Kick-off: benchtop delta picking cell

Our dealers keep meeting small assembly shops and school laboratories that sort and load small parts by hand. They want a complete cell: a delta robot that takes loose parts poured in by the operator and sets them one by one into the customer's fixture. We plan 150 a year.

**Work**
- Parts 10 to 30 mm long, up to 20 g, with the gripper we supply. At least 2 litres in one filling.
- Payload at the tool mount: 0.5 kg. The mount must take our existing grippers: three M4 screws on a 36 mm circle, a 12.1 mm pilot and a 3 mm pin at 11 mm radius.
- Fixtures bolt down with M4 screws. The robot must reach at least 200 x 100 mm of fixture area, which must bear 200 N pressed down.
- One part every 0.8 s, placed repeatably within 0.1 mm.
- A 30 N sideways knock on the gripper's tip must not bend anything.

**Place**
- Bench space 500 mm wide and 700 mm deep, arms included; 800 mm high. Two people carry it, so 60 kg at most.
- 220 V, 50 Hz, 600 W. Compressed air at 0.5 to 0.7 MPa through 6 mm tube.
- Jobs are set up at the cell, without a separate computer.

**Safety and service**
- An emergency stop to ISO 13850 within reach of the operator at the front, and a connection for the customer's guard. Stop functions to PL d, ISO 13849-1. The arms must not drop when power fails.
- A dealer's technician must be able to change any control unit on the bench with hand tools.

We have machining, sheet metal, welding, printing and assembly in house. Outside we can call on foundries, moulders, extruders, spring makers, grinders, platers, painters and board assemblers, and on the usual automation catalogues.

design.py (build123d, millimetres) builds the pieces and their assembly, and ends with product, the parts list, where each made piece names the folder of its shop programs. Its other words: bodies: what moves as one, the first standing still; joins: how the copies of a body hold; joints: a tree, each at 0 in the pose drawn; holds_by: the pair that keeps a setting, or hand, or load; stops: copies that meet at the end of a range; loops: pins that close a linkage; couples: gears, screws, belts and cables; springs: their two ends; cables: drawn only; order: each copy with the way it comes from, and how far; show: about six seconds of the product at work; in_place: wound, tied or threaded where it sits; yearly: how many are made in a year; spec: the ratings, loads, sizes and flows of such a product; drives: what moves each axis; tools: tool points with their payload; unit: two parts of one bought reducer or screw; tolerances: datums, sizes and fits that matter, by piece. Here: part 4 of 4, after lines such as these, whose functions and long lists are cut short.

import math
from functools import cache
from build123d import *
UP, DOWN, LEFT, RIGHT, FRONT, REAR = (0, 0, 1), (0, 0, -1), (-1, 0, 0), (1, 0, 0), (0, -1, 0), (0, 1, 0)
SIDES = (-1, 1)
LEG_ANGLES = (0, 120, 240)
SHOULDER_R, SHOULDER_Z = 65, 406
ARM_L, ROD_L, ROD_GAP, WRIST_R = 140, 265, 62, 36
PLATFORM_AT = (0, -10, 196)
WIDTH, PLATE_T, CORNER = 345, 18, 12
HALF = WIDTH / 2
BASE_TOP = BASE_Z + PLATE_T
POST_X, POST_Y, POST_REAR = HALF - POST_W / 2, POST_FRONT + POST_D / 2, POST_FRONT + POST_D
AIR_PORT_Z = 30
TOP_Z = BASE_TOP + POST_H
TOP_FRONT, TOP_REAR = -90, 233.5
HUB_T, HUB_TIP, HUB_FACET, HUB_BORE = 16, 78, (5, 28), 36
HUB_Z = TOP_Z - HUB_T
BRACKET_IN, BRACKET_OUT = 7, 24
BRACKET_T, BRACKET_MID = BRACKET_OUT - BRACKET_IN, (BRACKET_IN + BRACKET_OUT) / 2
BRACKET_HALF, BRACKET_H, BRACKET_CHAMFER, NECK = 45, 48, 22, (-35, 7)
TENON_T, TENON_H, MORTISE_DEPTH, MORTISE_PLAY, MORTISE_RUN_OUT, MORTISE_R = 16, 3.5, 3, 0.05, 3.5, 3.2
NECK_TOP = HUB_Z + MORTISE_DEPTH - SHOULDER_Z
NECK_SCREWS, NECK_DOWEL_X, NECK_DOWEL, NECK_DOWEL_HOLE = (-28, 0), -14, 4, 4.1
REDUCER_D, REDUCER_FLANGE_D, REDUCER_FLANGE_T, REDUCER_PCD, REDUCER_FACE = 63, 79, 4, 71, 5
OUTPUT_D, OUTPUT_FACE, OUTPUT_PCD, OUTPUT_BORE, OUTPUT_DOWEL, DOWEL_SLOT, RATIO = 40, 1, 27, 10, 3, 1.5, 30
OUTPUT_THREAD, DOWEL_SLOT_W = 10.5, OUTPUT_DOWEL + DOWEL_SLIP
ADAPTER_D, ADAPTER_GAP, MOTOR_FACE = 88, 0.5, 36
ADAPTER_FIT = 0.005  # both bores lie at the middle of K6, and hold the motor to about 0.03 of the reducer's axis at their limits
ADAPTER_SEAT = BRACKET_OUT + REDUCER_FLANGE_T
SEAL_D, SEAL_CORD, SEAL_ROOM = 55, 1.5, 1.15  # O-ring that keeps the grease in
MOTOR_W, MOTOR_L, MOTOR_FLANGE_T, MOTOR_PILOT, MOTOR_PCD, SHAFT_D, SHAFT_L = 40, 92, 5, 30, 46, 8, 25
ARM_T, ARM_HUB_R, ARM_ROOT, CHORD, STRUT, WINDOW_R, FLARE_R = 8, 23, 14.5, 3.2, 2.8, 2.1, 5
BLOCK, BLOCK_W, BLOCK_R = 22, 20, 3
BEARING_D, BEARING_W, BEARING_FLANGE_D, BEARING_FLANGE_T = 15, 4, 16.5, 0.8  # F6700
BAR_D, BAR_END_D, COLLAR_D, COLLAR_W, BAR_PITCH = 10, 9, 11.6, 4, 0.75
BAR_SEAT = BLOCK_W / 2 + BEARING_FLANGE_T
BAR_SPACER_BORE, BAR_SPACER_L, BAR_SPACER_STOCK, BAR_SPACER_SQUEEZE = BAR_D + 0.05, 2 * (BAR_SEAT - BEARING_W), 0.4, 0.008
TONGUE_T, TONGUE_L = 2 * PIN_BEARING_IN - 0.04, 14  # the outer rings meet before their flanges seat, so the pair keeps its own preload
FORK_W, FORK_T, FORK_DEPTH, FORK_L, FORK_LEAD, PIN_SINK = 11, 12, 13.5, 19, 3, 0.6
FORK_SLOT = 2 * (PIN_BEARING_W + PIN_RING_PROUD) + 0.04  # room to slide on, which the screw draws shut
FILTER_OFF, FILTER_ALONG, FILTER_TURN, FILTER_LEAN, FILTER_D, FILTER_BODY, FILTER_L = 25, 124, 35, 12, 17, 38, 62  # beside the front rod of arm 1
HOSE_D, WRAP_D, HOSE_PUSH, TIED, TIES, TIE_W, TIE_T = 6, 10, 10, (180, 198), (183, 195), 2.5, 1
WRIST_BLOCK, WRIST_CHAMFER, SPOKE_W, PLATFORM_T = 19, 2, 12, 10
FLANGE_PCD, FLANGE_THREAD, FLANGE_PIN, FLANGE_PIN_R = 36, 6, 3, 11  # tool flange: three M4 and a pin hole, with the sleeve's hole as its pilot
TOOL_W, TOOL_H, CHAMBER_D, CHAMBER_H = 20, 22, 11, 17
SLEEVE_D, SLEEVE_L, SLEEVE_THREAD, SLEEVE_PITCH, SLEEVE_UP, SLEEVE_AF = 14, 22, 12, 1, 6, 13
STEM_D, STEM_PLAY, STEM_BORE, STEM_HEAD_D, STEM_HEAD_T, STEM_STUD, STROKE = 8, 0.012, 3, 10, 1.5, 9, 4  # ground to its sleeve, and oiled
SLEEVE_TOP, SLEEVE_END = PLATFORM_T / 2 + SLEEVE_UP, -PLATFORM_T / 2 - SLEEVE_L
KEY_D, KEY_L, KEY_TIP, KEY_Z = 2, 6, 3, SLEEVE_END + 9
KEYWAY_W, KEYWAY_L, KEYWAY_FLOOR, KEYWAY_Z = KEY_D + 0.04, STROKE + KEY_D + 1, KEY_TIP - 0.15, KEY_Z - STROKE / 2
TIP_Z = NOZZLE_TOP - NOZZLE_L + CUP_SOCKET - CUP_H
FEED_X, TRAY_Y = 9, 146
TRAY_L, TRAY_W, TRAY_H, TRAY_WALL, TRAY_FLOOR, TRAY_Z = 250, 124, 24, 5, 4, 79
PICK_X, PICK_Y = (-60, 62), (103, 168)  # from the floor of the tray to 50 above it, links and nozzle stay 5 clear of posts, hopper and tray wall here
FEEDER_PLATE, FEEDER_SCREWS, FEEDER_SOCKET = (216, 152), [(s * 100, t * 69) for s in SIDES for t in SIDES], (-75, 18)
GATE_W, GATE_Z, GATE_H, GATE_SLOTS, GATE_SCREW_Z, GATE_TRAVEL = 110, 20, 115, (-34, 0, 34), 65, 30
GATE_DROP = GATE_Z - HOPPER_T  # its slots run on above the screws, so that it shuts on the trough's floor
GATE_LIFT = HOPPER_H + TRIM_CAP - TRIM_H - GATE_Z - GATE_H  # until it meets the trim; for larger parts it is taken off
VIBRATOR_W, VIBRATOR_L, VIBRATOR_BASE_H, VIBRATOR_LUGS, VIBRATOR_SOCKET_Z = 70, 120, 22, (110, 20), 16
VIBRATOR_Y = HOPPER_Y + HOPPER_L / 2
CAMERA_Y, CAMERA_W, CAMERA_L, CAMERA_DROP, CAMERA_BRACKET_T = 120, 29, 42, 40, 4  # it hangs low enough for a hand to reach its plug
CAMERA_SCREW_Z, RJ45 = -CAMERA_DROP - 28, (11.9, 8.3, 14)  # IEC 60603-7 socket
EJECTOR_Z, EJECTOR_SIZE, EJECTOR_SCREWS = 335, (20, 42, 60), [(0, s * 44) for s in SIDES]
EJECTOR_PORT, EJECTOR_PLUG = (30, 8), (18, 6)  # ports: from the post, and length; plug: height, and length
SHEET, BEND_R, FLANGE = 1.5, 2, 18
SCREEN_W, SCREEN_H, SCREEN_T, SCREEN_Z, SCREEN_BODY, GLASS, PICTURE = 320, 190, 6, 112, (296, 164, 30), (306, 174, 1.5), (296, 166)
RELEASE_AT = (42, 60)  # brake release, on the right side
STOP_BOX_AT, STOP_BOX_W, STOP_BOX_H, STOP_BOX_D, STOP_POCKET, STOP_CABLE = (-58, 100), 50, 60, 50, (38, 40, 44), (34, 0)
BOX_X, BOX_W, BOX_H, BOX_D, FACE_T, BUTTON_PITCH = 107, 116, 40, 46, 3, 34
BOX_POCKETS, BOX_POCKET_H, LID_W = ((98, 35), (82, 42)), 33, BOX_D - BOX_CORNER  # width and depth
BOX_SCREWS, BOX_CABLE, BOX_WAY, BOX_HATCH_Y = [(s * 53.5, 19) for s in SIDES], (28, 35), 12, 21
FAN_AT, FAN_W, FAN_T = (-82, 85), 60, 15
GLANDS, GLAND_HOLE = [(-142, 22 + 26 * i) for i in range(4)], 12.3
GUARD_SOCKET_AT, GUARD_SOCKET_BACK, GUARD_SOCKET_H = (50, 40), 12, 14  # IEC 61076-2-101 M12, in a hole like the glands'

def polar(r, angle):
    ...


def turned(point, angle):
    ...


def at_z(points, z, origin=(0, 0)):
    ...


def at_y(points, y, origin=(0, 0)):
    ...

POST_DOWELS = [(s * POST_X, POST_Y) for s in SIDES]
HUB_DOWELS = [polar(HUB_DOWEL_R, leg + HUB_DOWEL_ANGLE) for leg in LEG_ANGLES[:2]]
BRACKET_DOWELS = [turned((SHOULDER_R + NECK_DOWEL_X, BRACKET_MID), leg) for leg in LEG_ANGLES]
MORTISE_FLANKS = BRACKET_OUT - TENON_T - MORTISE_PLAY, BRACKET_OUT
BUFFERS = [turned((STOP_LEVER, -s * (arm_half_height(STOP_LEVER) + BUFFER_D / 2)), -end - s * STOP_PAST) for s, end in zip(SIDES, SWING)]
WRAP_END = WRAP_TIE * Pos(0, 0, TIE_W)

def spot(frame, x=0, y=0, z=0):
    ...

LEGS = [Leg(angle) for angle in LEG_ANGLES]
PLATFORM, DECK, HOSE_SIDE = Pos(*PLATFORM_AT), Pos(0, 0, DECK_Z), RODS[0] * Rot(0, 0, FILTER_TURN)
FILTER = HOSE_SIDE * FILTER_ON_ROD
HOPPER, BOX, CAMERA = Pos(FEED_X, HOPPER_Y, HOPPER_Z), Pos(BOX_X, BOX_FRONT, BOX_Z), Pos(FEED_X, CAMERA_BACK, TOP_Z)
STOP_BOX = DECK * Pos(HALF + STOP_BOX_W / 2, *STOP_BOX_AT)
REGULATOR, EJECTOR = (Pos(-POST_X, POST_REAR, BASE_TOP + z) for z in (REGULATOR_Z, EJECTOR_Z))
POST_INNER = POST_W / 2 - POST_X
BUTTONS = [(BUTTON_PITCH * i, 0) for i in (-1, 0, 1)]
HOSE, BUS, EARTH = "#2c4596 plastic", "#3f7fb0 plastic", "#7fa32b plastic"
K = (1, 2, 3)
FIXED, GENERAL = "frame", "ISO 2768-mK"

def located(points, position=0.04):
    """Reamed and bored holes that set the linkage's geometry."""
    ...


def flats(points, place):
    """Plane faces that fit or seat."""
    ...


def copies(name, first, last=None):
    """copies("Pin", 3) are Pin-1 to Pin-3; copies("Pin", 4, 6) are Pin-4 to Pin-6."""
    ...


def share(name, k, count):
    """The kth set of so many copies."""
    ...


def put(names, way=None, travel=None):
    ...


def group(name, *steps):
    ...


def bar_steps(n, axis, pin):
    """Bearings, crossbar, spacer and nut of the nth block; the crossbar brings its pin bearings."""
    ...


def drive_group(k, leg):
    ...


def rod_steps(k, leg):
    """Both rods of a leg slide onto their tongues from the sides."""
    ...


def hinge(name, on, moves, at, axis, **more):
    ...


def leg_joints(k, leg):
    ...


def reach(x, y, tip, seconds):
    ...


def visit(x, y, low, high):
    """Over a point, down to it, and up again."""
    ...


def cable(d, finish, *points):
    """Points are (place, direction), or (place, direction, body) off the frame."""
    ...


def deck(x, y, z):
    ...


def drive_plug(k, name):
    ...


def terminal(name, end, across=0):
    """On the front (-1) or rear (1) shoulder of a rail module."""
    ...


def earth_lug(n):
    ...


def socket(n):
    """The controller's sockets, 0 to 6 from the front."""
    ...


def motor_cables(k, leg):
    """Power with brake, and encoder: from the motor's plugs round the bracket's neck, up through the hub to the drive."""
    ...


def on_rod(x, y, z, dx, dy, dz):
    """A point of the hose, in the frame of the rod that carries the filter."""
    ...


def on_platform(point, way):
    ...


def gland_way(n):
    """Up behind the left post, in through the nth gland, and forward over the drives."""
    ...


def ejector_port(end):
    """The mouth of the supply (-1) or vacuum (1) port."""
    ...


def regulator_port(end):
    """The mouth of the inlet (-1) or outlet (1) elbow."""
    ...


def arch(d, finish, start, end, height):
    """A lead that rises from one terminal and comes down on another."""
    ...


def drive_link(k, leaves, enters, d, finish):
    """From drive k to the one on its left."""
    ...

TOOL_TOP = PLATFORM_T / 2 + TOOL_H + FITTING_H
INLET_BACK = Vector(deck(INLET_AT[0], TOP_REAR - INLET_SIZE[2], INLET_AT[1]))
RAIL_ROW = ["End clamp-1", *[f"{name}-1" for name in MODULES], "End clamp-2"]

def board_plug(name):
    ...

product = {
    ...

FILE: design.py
    # Thread lock goes on the screws and nuts of the shoulders, arms, feeder and vibrator; the gate's screws have a nylon patch, to be set again
    # Sealant goes on the tool's threads, the air ports and the motor flanges
    "joins": [
        *[[f"Post dowel-{n}", "Left post-1" if n % 2 else "Right post-1", "press"] for n in range(1, 5)],
        *[[dowel, "Hub plate-1", "press"] for dowel in copies("Hub dowel", 2)],
        *[[f"Bracket dowel-{k}", f"Drive bracket-{k}", "press"] for k in K],
        *[[f"{name}-{k}", f"Reducer output-{k}", "press"] for k in K for name in ("Arm dowel", "Output cap")],
        *[[pin, f"Drive bracket-{k}", "press"] for k in K for pin in share("Stop pin", k, 2)], *[[f"Stop buffer-{n}", f"Stop pin-{n}", "press"] for n in range(1, 7)],
        *[[ring, f"Upper arm-{n}" if n < 4 else "Platform-1", "press"] for n in range(1, 7) for ring in share("Bearing outer ring", n, 2)],
        *[[ring, f"Crossbar-{n}", "press"] for n in range(1, 7) for ring in share("Pin bearing outer ring", n, 4)],
        ["Key pin-1", "Guide sleeve-1", "press"],  # by a stepped punch, which seats on the sleeve
        *[[end, f"Rod-{n}", "glue"] for n in range(1, 7) for end in share("Rod end", n, 2)],  # epoxy, cured in a length jig
        ["Tied hose-1", "Vacuum filter-1", "press"],  # held by the filter's push-in collet
        *[[tie, other, "tie"] for tie in copies("Cable tie", 2) for other in ("Rod-1", "Tied hose-1")], ["Wrap tie-1", "Tied hose-1", "tie"],
        ["Nozzle collar-1", "Nozzle-1", "press"], ["Suction cup-1", "Nozzle-1", "press"], ["Stem cushion-1", "Stem-1", "press"],  # cup and cushion are stretched on
        ["Blanking plug-1", "Base plate-1", "press"], ["Hub grommet-1", "Hub plate-1", "press"], *[[f"{name} grommet-1", "Top plate-1", "press"] for name in ("Camera", "Button")], ["Stop grommet-1", "Stop box-1", "press"],
        ["Earth stud-1", "Rear cover-1", "press"], ["Earth stud-2", "Right side-1", "press"], ["Earth stud-3", "Cabinet roof-1", "press"],  # studs and nuts in sheet are self-clinching
        *[[wall, "Hopper trough-1", "weld"] for wall in ("Hopper front-1", "Hopper back-1")],  # TIG
        ["Long trim-1", "Hopper back-1", "glue"], ["Long trim-2", "Hopper front-1", "glue"], *[[trim, "Hopper trough-1", "glue"] for trim in copies("Short trim", 2)],
        *[[nut, "Hopper front-1", "press"] for nut in copies("Gate nut", 3)],  # self-clinching
        *[[side, "Cabinet front-1", "weld"] for side in ("Left side-1", "Right side-1")],  # TIG, ground flush
        ["Screen glass-1", "Screen-1", "glue"],
        *[[nut, side, "press"] for n, side in ((1, "Left side-1"), (2, "Right side-1")) for nut in share("Hood nut", n, 2) + share("Roof nut", n, 2) + share("Cover nut", n, 2)],
        *[[copy, "DIN rail-1", "clamp"] for copy in RAIL_ROW],  # spring clips: each snaps on and off from above
    ],
    "joints": [
        # The loops set the elbow, wrist and pin hinges, which do not turn all round: a fork swings 45 degrees each way on its tongue
        # A shoulder has its whole range only with the others following; run down alone, 1 and 3 bring a rod to a post near 75 degrees
        *[joint for k, leg in zip(K, LEGS) for joint in leg_joints(k, leg)],
        hinge("wrist 1", "wrist bar 1", "platform", LEGS[0].wrist, LEGS[0].axis),
        {"name": "nozzle buffer", "type": "slide", "on": "platform", "moves": "nozzle", "at": list(PLATFORM_AT), "axis": list(UP), "range": [0, STROKE]},
        {"name": "gate", "type": "slide", "on": FIXED, "moves": "gate", "at": list(spot(HOPPER, 0, 0, GATE_SCREW_Z)), "axis": list(UP), "range": [-GATE_DROP, GATE_LIFT],
         "holds_by": ["Gate screw-2", "Hopper gate-1"]},
    ],
    "loops": [
        *[{"between": [f"rod {k}b", f"wrist bar {k}"], "at": list(spot(leg.rods[1], 0, 0, ROD_L)), "axis": list(leg.pin)} for k, leg in zip(K, LEGS)],
        *[{"between": [f"wrist bar {k}", "platform"], "at": list(leg.wrist + leg.axis * (s * (BAR_SEAT - BEARING_W / 2))), "axis": list(leg.axis)}
          for k, leg in zip(K[1:], LEGS[1:]) for s in SIDES],  # one at each bearing
    ],
    "couples": [{"follows": f"motor {k}", "drive": f"shoulder {k}", "ratio": -RATIO, "between": [f"Wave generator-{k}", f"Reducer output-{k}"], "unit": True} for k in K],
    "stops": [{"joint": "nozzle buffer", "at": 0, "between": ["Stem-1", "Guide sleeve-1"]}, {"joint": "nozzle buffer", "at": STROKE, "between": ["Stem cushion-1", "Guide sleeve-1"]},
              {"joint": "gate", "at": -GATE_DROP, "between": ["Hopper gate-1", "Hopper trough-1"]}, {"joint": "gate", "at": GATE_LIFT, "between": ["Hopper gate-1", "Long trim-2"]}],
    "springs": [{"copy": "Stem spring-1", "from": ["platform", list(spot(PLATFORM, 0, 0, PLATFORM_T / 2 + CHAMBER_H))], "to": ["nozzle", list(spot(PLATFORM, 0, 0, SLEEVE_TOP + STEM_HEAD_T))]}],
    # 0.32 N m x 30 at 68% gives 6.5 N m; the reducer bears 16 N m; 4500 rpm / 30 is 900 degrees a second
    "drives": [{"joint": f"shoulder {k}", "by": [f"Motor-{k}", f"Motor shaft-{k}"], "rated": 6.5, "peak": 16, "speed": 900, "brake": True} for k in K],
    # The tool flange carries the arm's 0.5 kg. The 8 mm cup that is fitted holds 2.2 N at 0.6 bar, and takes parts to about 25 g at full speed
    "tools": [{"on": "Platform-1", "at": list(spot(PLATFORM, 0, 0, -PLATFORM_T / 2)), "payload_kg": 0.5}],
    # Rails:
    #   220 V, 2.7 A: inlet (fuse, filter) -> breaker -> supply, and -> the three drives in a chain.
    #   Earth: inlet -> terminal block -> top plate, rear cover, hood and roof, each on a screw or stud of its own, and -> supply and drives.
    #   24 V, 6.5 A from the supply: controller with screen, camera and feeder 3.3 A; interface board 1.5 A; safety relay and torque-off inputs 0.2 A.
    # Each motor and its brake: its drive's motor cable, 3.3 A peak. Each encoder: its drive's encoder cable.
    # Each brake, 0.25 A: an output of the interface board, fed through the safety relay, wired to the drive's brake terminal.
    #   Only the brakes have Micro-Fit plugs, and only the relay's contact a VH plug, so that no lead can feed a brake from another socket.
    #   The controller reads the brakes' supply back, and at each start tries every closed brake against its drive.
    # Vacuum and blow-off valves, hopper vibrator and fan: the interface board, each lead on a plug of its own size. Vacuum switch: in the valves' lead, through the board to the controller.
    # Start and pause buttons: the controller's inputs. Reset button: the safety relay.
    # Emergency stop, and guard socket (for a door switch or light curtain; no plug bridges it): two channels each into the safety relay.
    #   It opens both torque-off channels of all three drives, whose monitor contacts are in its feedback loop, and the brakes' supply, and signals the controller. The vacuum stays on.
    # Brake release button: while it is held, one contact bridges the relay's brake contact and the other has the controller lift the brakes; the torque stays off.
    "cables": [
        # A lead is drawn as one cable with all its cores; the mains leads between the drives carry their earth
        *[c for k, leg in zip(K, LEGS) for c in motor_cables(k, leg)],
        # Vacuum hose: ejector, cabinet, hub, spiral wrap, filter, rod, tool
        cable(6, HOSE, (ejector_port(1), UP), *gland_way(0), (deck(-50, 110, 142), (1, -1, 0)), (deck(0, 36, 124), (0.2, -1, -0.7)), (deck(0, 0, 60), DOWN), ((0, 0, HUB_Z + 8), DOWN)),
        cable(12, "black plastic", ((0, 0, HUB_Z + 8), DOWN), ((0, -4, 372), (0.05, -0.3, -1)), ((25, -58, 322), (0.5, -0.85, -0.25)), ((53, -98, 323), (0.8, -0.6, 0.1)),
              on_rod(-39, 76, 125, 0.65, -0.05, -0.75), on_rod(-12, 61, 94, 0.6, -0.4, -0.65)),
        cable(6, HOSE, on_rod(-12, 61, 94, 0.6, -0.4, -0.65), on_rod(14, 37, 77, 0.65, -0.75, 0), (spot(FILTER, 0, 0, -FILTER_L / 2), Plane(FILTER).z_dir, "rod 1a")),
        cable(WRAP_D, "black plastic", (spot(HOSE_SIDE * WRAP_END), Plane(HOSE_SIDE * WRAP_END).z_dir, "rod 1a"), on_rod(-15, 8, 240, -0.8, -0.2, 1)),
        cable(6, HOSE, on_rod(-15, 8, 240, -0.8, -0.2, 1), on_platform((8, -32, 32), (-1, -0.2, 0.5)), on_platform((-8, -30, 52), (-0.1, 0.5, 1)),
              on_platform((-4, -12, 62), (0.25, 1, -0.3)), on_platform((0, 0, TOOL_TOP), DOWN)),
        # Compressed air: post, filter-regulator, ejector
        cable(6, HOSE, ((POST_INNER + 10, POST_Y + 16, BASE_TOP + AIR_PORT_Z), REAR), ((POST_INNER + 8, POST_REAR + 2, BASE_TOP + AIR_PORT_Z + 6), (-0.2, 1, 0.5)),
              (regulator_port(-1) - Vector(0, 0, 55), UP), (regulator_port(-1), UP)),
        cable(6, HOSE, (regulator_port(1), UP), (ejector_port(-1), UP)),
        # Feeder and hopper
        cable(5, "black rubber", ((FEED_X + FEEDER_SOCKET[0], TRAY_Y + TRAY_W / 2 + 6, BASE_TOP + FEEDER_SOCKET[1]), REAR), ((-112, 262, 66), (-0.7, 0.6, 0.5)), ((-138, 284, 170), UP), *gland_way(1),
              (deck(-60, 100, 142), (1, -0.3, 0)), (deck(22, 50, 120), (0.5, -0.1, -1)), (socket(5), DOWN)),
        cable(4, "black rubber", ((FEED_X - VIBRATOR_W / 2 - 10, VIBRATOR_Y, BASE_TOP + VIBRATOR_SOCKET_Z), LEFT), ((-115, 296, 62), (-1, 0, 0.6)), ((-140, 292, 170), UP), *gland_way(2),
              (deck(-112, 40, 142), (0.2, -1, 0)), (deck(-84, 2, 110), (0.3, 0, -1)), (board_plug("hopper"), DOWN)),
        # Mains
        cable(6, "grey plastic", (INLET_BACK, FRONT), (deck(46, 150, 116), (0.3, -1, -0.5)), (terminal("Breaker", -1), DOWN)),
        cable(3, EARTH, (INLET_BACK + Vector(-14, 0, 6), FRONT), (deck(22, 174, 104), DOWN), (terminal("Earth terminal", 1, -4), DOWN)),
        cable(3, EARTH, (terminal("Earth terminal", -1, 4), UP), (deck(40, 98, 84), (0.8, -1, 0.1)), (deck(112, 62, 70), (1, -0.6, -0.5)), (deck(130, 34, 22), (0.2, 0, -1)), (earth_lug(0), REAR)),
        cable(3, EARTH, (terminal("Earth terminal", 1, -1), UP), (deck(30, 204, 76), (0.5, 1, 0.5)), (deck(78, 220, 118), (0.4, 0.2, 1)), (earth_lug(1), RIGHT)),
        cable(3, EARTH, (terminal("Earth terminal", -1), UP), (deck(40, 108, 128), (1, -0.6, 0.6)), (deck(130, 44, 142), (1, -0.9, 0)), (earth_lug(2), FRONT)),
        cable(3, EARTH, (terminal("Earth terminal", 1, 4), UP), (deck(50, 176, 110), (1, 0.1, 0.8)), (deck(104, 192, 132), (1, 0.6, 0)), (terminal("Supply", 1, 8), DOWN)),
        cable(3, EARTH, (terminal("Earth terminal", -1, -4), UP), (deck(14, 108, 120), (-0.3, -1, 0.3)), (deck(-2, 30, 130), (-0.1, -1, 0)), (deck(-22, 10, 126), LEFT),
              (Vector(drive_plug(3, "mains")) + Vector(0, 0, 4), REAR)),
        # The roof's earth lead has a loop, so that the roof can be laid beside the cabinet's opening
        cable(3, EARTH, (terminal("Earth terminal", 1, 1.5), UP), (deck(14, 160, 70), (-0.6, -1, -0.2)), (deck(2, 140, 44), FRONT), (deck(-2, 124, 90), UP), (deck(3, 132, 136), (0.1, 0.5, 1)), (earth_lug(3), REAR)),
        arch(5, "grey plastic", terminal("Breaker", 1, 10), terminal("Supply", 1, -8), 128),
        cable(5, "grey plastic", (terminal("Breaker", 1, -8), UP), (deck(22, 146, 104), (-0.4, -1, 0.3)), (deck(-2, 40, 122), (-0.1, -1, 0)), (deck(-18, 14, 118), LEFT),
              (Vector(drive_plug(3, "mains")) + Vector(4, 0, 0), REAR)),
        *[drive_link(k, "mains", "mains", 5, "grey plastic") for k in (3, 2)],
        # 24 V and the stop circuit
        arch(4, "red plastic", terminal("Supply", -1, -12), socket(6), 122), arch(3, "red plastic", terminal("Supply", -1, 4), terminal("Safety relay", -1, 8), 124),
        cable(4, "red plastic", (terminal("Supply", -1, -4), UP), (deck(85, 40, 128), (-0.6, -1, 0)), (deck(-30, -36, 90), (-1, -0.1, -0.2)), (board_plug("supply"), DOWN)),
        cable(4, "yellow plastic", (spot(STOP_BOX, -10, *STOP_CABLE), LEFT), (spot(STOP_BOX, -STOP_BOX_W / 2 - 8, *STOP_CABLE), LEFT), (deck(104, 30, 118), (-0.2, 1, 0.2)), (deck(90, 84, 126), (-0.2, 1, 0)), (terminal("Safety relay", -1), DOWN)),
        cable(3, "yellow plastic", (deck(GUARD_SOCKET_AT[0], TOP_REAR + SHEET - GUARD_SOCKET_BACK, GUARD_SOCKET_AT[1]), FRONT), (deck(56, 206, 62), (0.3, 0, 1)),
              (deck(68, 212, 104), (0.2, 0, 1)), (deck(78, 203, 122), (0.8, -1, 0)), (terminal("Safety relay", 1), DOWN)),
        cable(4, "yellow plastic", (terminal("Safety relay", 1, -8), UP), (deck(50, 160, 134), (-0.7, -1, 0)), (deck(18, 50, 110), (-0.2, -1, -0.6)), (deck(-10, 24, 50), (-0.6, -0.3, -1)),
              (deck(-24, 16, 34), LEFT), (Vector(drive_plug(3, "torque off")) + Vector(4, 0, 0), REAR)),
        *[drive_link(k, "torque off", "torque off", 4, "yellow plastic") for k in (3, 2)],
        cable(3, "yellow plastic", (terminal("Safety relay", -1, -8), UP), (deck(60, 50, 136), (-0.7, -1, 0)), (deck(-10, -28, 96), (-1, -0.2, -0.4)), (board_plug("safety"), DOWN)),
        cable(2.5, "yellow plastic", (terminal("Safety relay", 1, 8), UP), (deck(90, 150, 134), FRONT), (deck(50, 0, 112), (-0.3, -1, -0.5)), (socket(0), DOWN)),
        cable(2.5, "yellow plastic", (deck(HALF - 34, *RELEASE_AT), LEFT), (deck(120, 50, 80), (-0.3, 0.4, 1)), (deck(96, 88, 122), (-0.5, 1, 0.1)), (terminal("Safety relay", -1, -4), DOWN)),
        cable(2.5, "black rubber", (deck(HALF - 34, *RELEASE_AT), LEFT), (deck(116, 30, 74), (-0.7, -1, 0.5)), (deck(62, -24, 88), (-1, -0.6, 0)), (socket(0), DOWN)),
        # Interface board
        *[cable(3, "black rubber", (board_plug(f"brake {k}"), UP), (Vector(drive_plug(k, "brake")) + Vector((board_plug(f"brake {k}")[0] - drive_plug(k, "brake")[0]) / 2, -21, 10), (drive_plug(k, "brake")[0] - board_plug(f"brake {k}")[0], 25, 0)),
                (drive_plug(k, "brake"), REAR)) for k in K],
        arch(5, "grey plastic", socket(1), board_plug("control"), 84),
        cable(5, "black rubber", (spot(EJECTOR, 0, EJECTOR_SIZE[1] + EJECTOR_PLUG[1], EJECTOR_PLUG[0]), REAR), (spot(EJECTOR, 0, 72, EJECTOR_PLUG[0] + 26), UP), *gland_way(3),
              (deck(-134, 40, 142), (0.2, -1, 0)), (deck(-98, 0, 106), (0.3, 0, -1)), (board_plug("vacuum unit"), DOWN)),
        cable(3, "black rubber", (board_plug("fan"), UP), (deck(-62, 14, 120), UP), (deck(-62, 60, 136), REAR), (deck(-66, 195, 136), REAR), (deck(FAN_AT[0], TOP_REAR - FAN_T / 2, FAN_AT[1] + FAN_W / 2), DOWN)),
        # Bus, camera, screen and buttons
        cable(5, BUS, (socket(3), UP), (deck(14, 12, 88), LEFT), (deck(-22, 14, 72), (-1, 0.1, -0.4)), (drive_plug(3, "bus in"), REAR)),
        *[drive_link(k, "bus out", "bus in", 5, BUS) for k in (3, 2)],
        cable(5, BUS, (socket(4), UP), (deck(26, 78, 102), (-0.3, 1, 0)), (deck(FEED_X, CAMERA_Y, 50), DOWN), ((FEED_X, CAMERA_Y, TOP_Z - CAMERA_DROP - RJ45[2]), DOWN)),
        cable(5, "black rubber", (socket(2), UP), (deck(56, -18, SCREEN_Z - 14), (0.7, -1, 0.2)), (deck(70, TOP_FRONT + SCREEN_BODY[2] + 6, SCREEN_Z - 14), FRONT)),
        *[cable(2.5, "black rubber", *([(socket(0), UP), (deck(90, -42, 84 + 3 * n), (1, -0.2, 0))] if n < 2 else [(terminal("Safety relay", -1, 4), UP), (deck(112, 40, 132), (0.2, -1, 0)), (deck(124, -38, 96), (0.3, -0.5, -1))]),
                (spot(BOX, BOX_CABLE[0] + 3 * n - 3, BOX_CABLE[1] + 1, 70), DOWN),
                (spot(BOX, BOX_CABLE[0] + 3 * n - 3, BOX_CABLE[1] + 1, 16), DOWN), *([(spot(BOX, x + 14, BOX_POCKETS[1][1] - 4, 3 * n), LEFT)] if x < BOX_CABLE[0] else []),
                (spot(BOX, x, 34 - FACE_T, 0), FRONT)) for n, (x, _) in enumerate(BUTTONS)],
    ],
    "order": [
        put("Base plate-1"),
        group("left post", put("Left post-1"), put("Post dowel-1", DOWN, 20), put("Post dowel-3", UP, 20), put("Air inlet-1", LEFT, 20), put("Air elbow-1", RIGHT, 20),
              put("Hose guard-1", RIGHT, 30), put(copies("Hose guard screw", 2), RIGHT, 15), put("Regulator-1", REAR, 20), put(copies("Regulator screw", 2), REAR, 60),
              put("Vacuum unit-1", REAR, 20), put(copies("Vacuum unit screw", 2), REAR, 70), put(copies("Guard seat screw", 2), LEFT, 15), put("Inner seat screw-1", RIGHT, 15)),
        group("right post", put("Right post-1"), put("Post dowel-2", DOWN, 20), put("Post dowel-4", UP, 20), put(copies("Guard seat screw", 3, 4), RIGHT, 15)),
        put("@left post", UP, 30), put("@right post", UP, 30), put(copies("Post screw", 4), DOWN, 40),
        put(copies("Gusset", 4), FRONT, 200), put(copies("Gusset back screw", 4), REAR, 100), put(copies("Gusset screw", 4), DOWN, 30),
        *[step for n in range(1, 5) for step in (group(f"foot {n}", put(f"Foot-{n}"), put(f"Foot nut-{n}", UP, 30)), put(f"@foot {n}", DOWN, 30))],
        put("Blanking plug-1", UP, 20),  # from here on the frame stands on its feet
        put("Bin rail-1", UP, 500), put(copies("Bin rail screw", 2), UP, 500),
        put("Feeder-1", FRONT, 260), put(copies("Feeder screw", 4), UP, 480), put("Tray-1", UP, 430), put(copies("Tray screw", 4), UP, 440),
        put(copies("Vibrator mount", 4), UP, 30), put("Vibrator-1", UP, 100), put(copies("Vibrator screw", 4), UP, 100),
        group("hopper", put("Hopper trough-1"), group("hopper front", put("Hopper front-1"), put(copies("Gate nut", 3), REAR, 10)), put("@hopper front", UP, 170), put("Hopper back-1", REAR, 20),
              put("Hopper gate-1", FRONT, 60), put(copies("Gate screw", 3), FRONT, 60), put(copies("Long trim", 2), UP, 20), put(copies("Short trim", 2), UP, 20)),
        put("@hopper", REAR, 230), put(copies("Hopper screw", 4), UP, 180),
        put(copies("Plate bracket", 2), FRONT, 130), put(copies("Plate bracket screw", 4), UP, 480),
        group("work plate", put("Work plate-1"), put("Rear fence-1", REAR, 20), put(copies("Rear fence screw", 3), REAR, 20), put("Side fence-1", LEFT, 20), put(copies("Side fence screw", 2), LEFT, 20)),
        {"put": ["@work plate"], "path": [[0, 0, 10], [0, -170, 0]]}, put(copies("Work plate screw", 4), UP, 450),
        group("head", put("Top plate-1"), put("Inner seat screw-2", DOWN, 15),
              group("hub", put("Hub plate-1"), put(copies("Hub dowel", 2), UP, 20), put("Hub grommet-1", DOWN, 20), *[step for k, leg in zip(K, LEGS) for step in (drive_group(k, leg), put(f"@drive {k}", DOWN, 160))],
                    put(copies("Bracket screw", 6), UP, 30)),
              put("@hub", DOWN, 30), put(copies("Hub screw", 6), UP, 35),
              group("camera", put("Camera-1"), put("Camera bracket-1", REAR, 20), put(copies("Camera screw", 2), REAR, 40)), put("@camera", DOWN, 170), put(copies("Camera bracket screw", 2), DOWN, 170),
              group("buttons", put("Button plate-1"), put(copies("Push button", 3), FRONT, 45), put(copies("Button nut", 3), REAR, 40), put("Button box-1", REAR, 40),
                    put(copies("Button plate screw", 4), FRONT, 15), put("Button box lid-1", RIGHT, 15), put(copies("Lid screw", 4), RIGHT, 15)),
              put("@buttons", FRONT, 170), put(copies("Button box screw", 2), UP, 30),
              *rod_steps(1, LEGS[0]), put(["Pivot screw-1", "Pivot screw-3"], LEGS[0].pin, 20),
              group("platform", put("Platform-1"), *[step for k, leg in zip(K, LEGS) for step in bar_steps(k + 3, leg.axis, leg.pin)],
                    group("slide", put("Guide sleeve-1"), put("Stem-1", UP, 60), put("Key pin-1", REAR, 10)), put("@slide", DOWN, 30),
                    put("Stem spring-1", UP, 20), put("Tool block-1", UP, 30), put("Tool fitting-1", UP, 15), put("Stem cushion-1", DOWN, 20),
                    group("nozzle", put("Nozzle-1"), put("Nozzle collar-1", DOWN, 25), put("Suction cup-1", DOWN, 15)), put("@nozzle", DOWN, 15)),
              put("@platform", LEGS[0].along, 20), put(["Pivot screw-2", "Pivot screw-4"], LEGS[0].pin, 20),
              *[step for k, leg in zip(K[1:], LEGS[1:]) for step in (*rod_steps(k, leg), put(share("Pivot screw", k, 4), leg.pin, 20))]),
        put("@head", UP, 400), put(copies("Post screw", 5, 8) + copies("Gusset screw", 5, 8), UP, 40),
        group("filter", put("Vacuum filter-1"), put("Tied hose-1", Plane(FILTER).z_dir, 15)), put("@filter", Plane(HOSE_SIDE).x_dir, 110), {"put": [*copies("Cable tie", 2), "Wrap tie-1"], "in_place": "tied"},
        put(["Camera grommet-1", "Button grommet-1"], UP, 30), put(copies("Servo drive", 3), UP, 20), put(copies("Servo drive screw with thread lock", 6), UP, 150), put("Controller-1", UP, 140), put(copies("Controller screw", 4), UP, 150),
        put(copies("Board spacer", 4), UP, 150), put("Interface board-1", UP, 140), put(copies("Board screw", 4), UP, 140),
        *[put(f"Earth {name}-1", UP, 150) for name in ("lug", "washer", "screw")],
        put("DIN rail-1", UP, 140), put(copies("DIN rail screw", 2), UP, 150), *[put(copy, RIGHT, 220) for copy in RAIL_ROW],
        group("hood", put("Cabinet front-1"),
              *[step for n, side, way in ((1, "Left side-1", LEFT), (2, "Right side-1", RIGHT)) for step in (
                  group(f"side {n}", put(side), put(share("Hood nut", n, 2), UP, 10), put(share("Roof nut", n, 2), DOWN, 10), put(share("Cover nut", n, 2), FRONT, 310),
                        *([put("Earth stud-2", way, 15)] if n == 2 else [])),
                  put(f"@side {n}", REAR, 20))],
              put(["Screen-1", "Screen glass-1"], FRONT, 50), put(copies("Screen screw", 6), REAR, 340),
              group("emergency stop", put("Stop plate-1"), put("Emergency stop-1", FRONT, 50), put("Stop nut-1", REAR, 45), put("Stop box-1", REAR, 50), put(copies("Stop plate screw", 4), FRONT, 15)),
              put("@emergency stop", RIGHT, 50), put(copies("Stop box screw", 4), LEFT, 50), put("Stop grommet-1", LEFT, 20),
              put("Brake release button-1", RIGHT, 50), put("Stop nut-2", LEFT, 50), *[put(name, LEFT, 20) for name in ("Earth lug-3", "Earth washer-3", "Earth nut-2")]),
        put("@hood", UP, 150), *[{"put": share("Hood screw", n, 2), "path": [[0, 0, -30], [s * 70, 0, 0]]} for n, s in zip((1, 2), SIDES)],
        group("rear cover", put("Rear cover-1"), put("Fan-1", FRONT, 20), put(copies("Fan screw", 4), REAR, 15), put("Mains inlet-1", FRONT, 20), put(copies("Inlet screw", 2), REAR, 15),
              put([*copies("Gland", len(GLANDS)), "Guard socket-1"], REAR, 15), put(copies("Gland nut", len(GLANDS) + 1), FRONT, 45),
              put("Earth stud-1", REAR, 15), *[put(name, FRONT, 45) for name in ("Earth lug-2", "Earth washer-2", "Earth nut-1")]),
        put("@rear cover", REAR, 230), put(copies("Cover screw", 6), REAR, 200),
        # The cabinet is plugged up through its open top
        group("roof", put("Cabinet roof-1"), put("Earth stud-3", UP, 15), *[put(name, DOWN, 20) for name in ("Earth lug-4", "Earth washer-4", "Earth nut-3")]),
        put("@roof", UP, 80), put(copies("Roof screw", 4), UP, 70),
    ],
    # The controller keeps the cup within PICK_X and PICK_Y over the tray; the feeder's coils convey parts there from the tray's ends and from under the chute.
    "show": [
        reach(20, 60, 135, 0.4), *visit(PICK_X[1], PICK_Y[1], TRAY_Z + TRAY_FLOOR + 2, 125), reach(60, 40, 135, 0.3), *visit(76, -27, 85, 120),
        reach(10, 60, 135, 0.3), *visit(PICK_X[0], PICK_Y[1], TRAY_Z + TRAY_FLOOR + 2, 125), reach(-60, 40, 135, 0.3), *visit(-76, -27, 85, 120),
        reach(*PLATFORM_AT[:2], PLATFORM_AT[2] + TIP_Z, 0.5),
    ],
    "tolerances": {
        "Top plate": {"general": GENERAL, "datums": [[60, 0, 0]], "features": located(at_z(HUB_DOWELS + POST_DOWELS, 4))},
        "Base plate": {"general": GENERAL, "datums": [[0, 60, PLATE_T]], "features": located(at_z(POST_DOWELS, PLATE_T - 4))},
        "Hub plate": {"general": GENERAL, "datums": [[HUB_BORE / 2 + 4, 0, HUB_T]],
                      "features": [*located(at_z(HUB_DOWELS, HUB_T - 4)), *located(at_z(BRACKET_DOWELS, HUB_T - 4), 0.02),
                                   *flats([(*turned((SHOULDER_R, y), leg), MORTISE_DEPTH / 2) for leg in LEG_ANGLES for y in MORTISE_FLANKS], 0.016)]},
        "Drive bracket": {"general": GENERAL, "datums": [[NECK_DOWEL_X, BRACKET_OUT, BRACKET_H], [NECK_DOWEL_X, BRACKET_MID + 6, NECK_TOP]],
                          "features": [*located([(0, BRACKET_MID, 0)] + at_y(BUFFERS, BRACKET_MID)), *located([(NECK_DOWEL_X, BRACKET_MID, NECK_TOP - 4)], 0.02),
                                       *flats([(NECK_DOWEL_X, BRACKET_OUT - TENON_T, NECK_TOP - TENON_H / 2)], 0.015)]},

        "Motor adapter": {"general": GENERAL, "datums": [[SEAL_D / 2 + 3, 0, ADAPTER_SEAT], [(REDUCER_FLANGE_D - ADAPTER_FIT) / 2, 0, ADAPTER_SEAT - 1.5]],
                          "features": [{"at": [(REDUCER_FLANGE_D - ADAPTER_FIT) / 2, 0, ADAPTER_SEAT - 1.5], "size": "JS6"},
                                       {"at": [(MOTOR_PILOT - ADAPTER_FIT) / 2, 0, MOTOR_FACE - 1.5], "size": "JS6", "position": 0.02}, *flats([(MOTOR_PCD / 2, 0, MOTOR_FACE)], 0.02)]},
        "Upper arm": {"general": GENERAL, "datums": [[0, OUTPUT_FACE, 18], [0, ARM_T / 2 - 0.7, OUTPUT_D / 2]],
                      "features": [{"at": [0, ARM_T / 2 - 0.7, OUTPUT_D / 2], "size": "H7"}, *located([(ARM_L, 0, 0)]), *flats([(OUTPUT_PCD / 2, -1, s * DOWEL_SLOT_W / 2) for s in SIDES], 0.016),
                                   *flats([(ARM_L, s * BLOCK_W / 2, BEARING_FLANGE_D / 2 + 0.5) for s in SIDES], 0.025)]},
        "Platform": {"general": GENERAL, "datums": [[12, 0, -PLATFORM_T / 2], [0, 0, 0]],
                     "features": [*located(at_z([polar(WRIST_R, leg) for leg in LEG_ANGLES], 0)),
                                  *flats([(*turned((WRIST_R, s * BLOCK_W / 2), leg), BEARING_FLANGE_D / 2 + 0.5) for leg in LEG_ANGLES for s in SIDES], 0.025)]},
        "Crossbar": {"general": GENERAL, "datums": [[BAR_D / 2, 0, 0], [0, COLLAR_D / 2 - 0.4, BAR_SEAT]],
                     "features": [{"at": [BAR_D / 2, 0, 0], "size": "js6"}, *[{"at": [0, 0, s * ROD_GAP / 2], "size": "JS7", "position": 0.03} for s in SIDES],
                                  *[{"at": [t * TONGUE_T / 2, 0, s * (ROD_GAP / 2 - TONGUE_L / 2)], "place": 0.02} for s in SIDES for t in SIDES]]},
        # The spacer's length is matched at assembly, between 13.4 and 13.8
        "Bearing spacer": {"general": GENERAL, "datums": [[COLLAR_D / 2 - 0.4, 0, -BAR_SPACER_L / 2]], "features": [{"at": [0, 0, 0], "size": "JS7"}]},
        "Rod end": {"general": GENERAL, "datums": [[-FORK_SLOT / 2, 0, FORK_DEPTH / 2]],
                    "features": [{"at": [FORK_SLOT / 2 + 1, 0, 0], "size": "H7"}, {"at": [FORK_SLOT / 2, 0, FORK_DEPTH / 2], "place": 0.02}]},
        "Guide sleeve": {"general": GENERAL, "datums": [[SLEEVE_D / 2 - 0.5, 0, -PLATFORM_T / 2]], "features": [{"at": [0, 0, 0], "size": "H6"}]},
        "Stem": {"general": GENERAL, "datums": [[STEM_HEAD_D / 2 - 0.5, 0, SLEEVE_TOP]],
                 "features": [{"at": [(STEM_D - STEM_PLAY) / 2, 0, 0], "size": "js5"}, *flats([(s * KEYWAY_W / 2, KEY_TIP + 0.3, KEYWAY_Z) for s in SIDES], 0.012)]},
    },
    "spec": {"grams": 50000, "volts": 220, "watts": 600, "size": [None, 610, None], "mates": [["Platform-1", f"PCD {FLANGE_PCD}"]],
             "loads": [{"on": "Work plate-1", "newtons": 200}, {"on": "Nozzle-1", "newtons": 30, "way": list(RIGHT)}],
             "flows": [{"of": "air", "bar": 0.6, "in": list(spot(PLATFORM, 0, 0, TIP_Z + 1)), "out": list(spot(PLATFORM, 0, 0, TOOL_TOP - 2)), "bore": 1.5},
                       {"of": "air", "bar": 7, "in": [-HALF - 9, POST_Y, BASE_TOP + AIR_PORT_Z], "out": [POST_INNER + 10, POST_Y + 14, BASE_TOP + AIR_PORT_Z], "bore": 4}]},
}
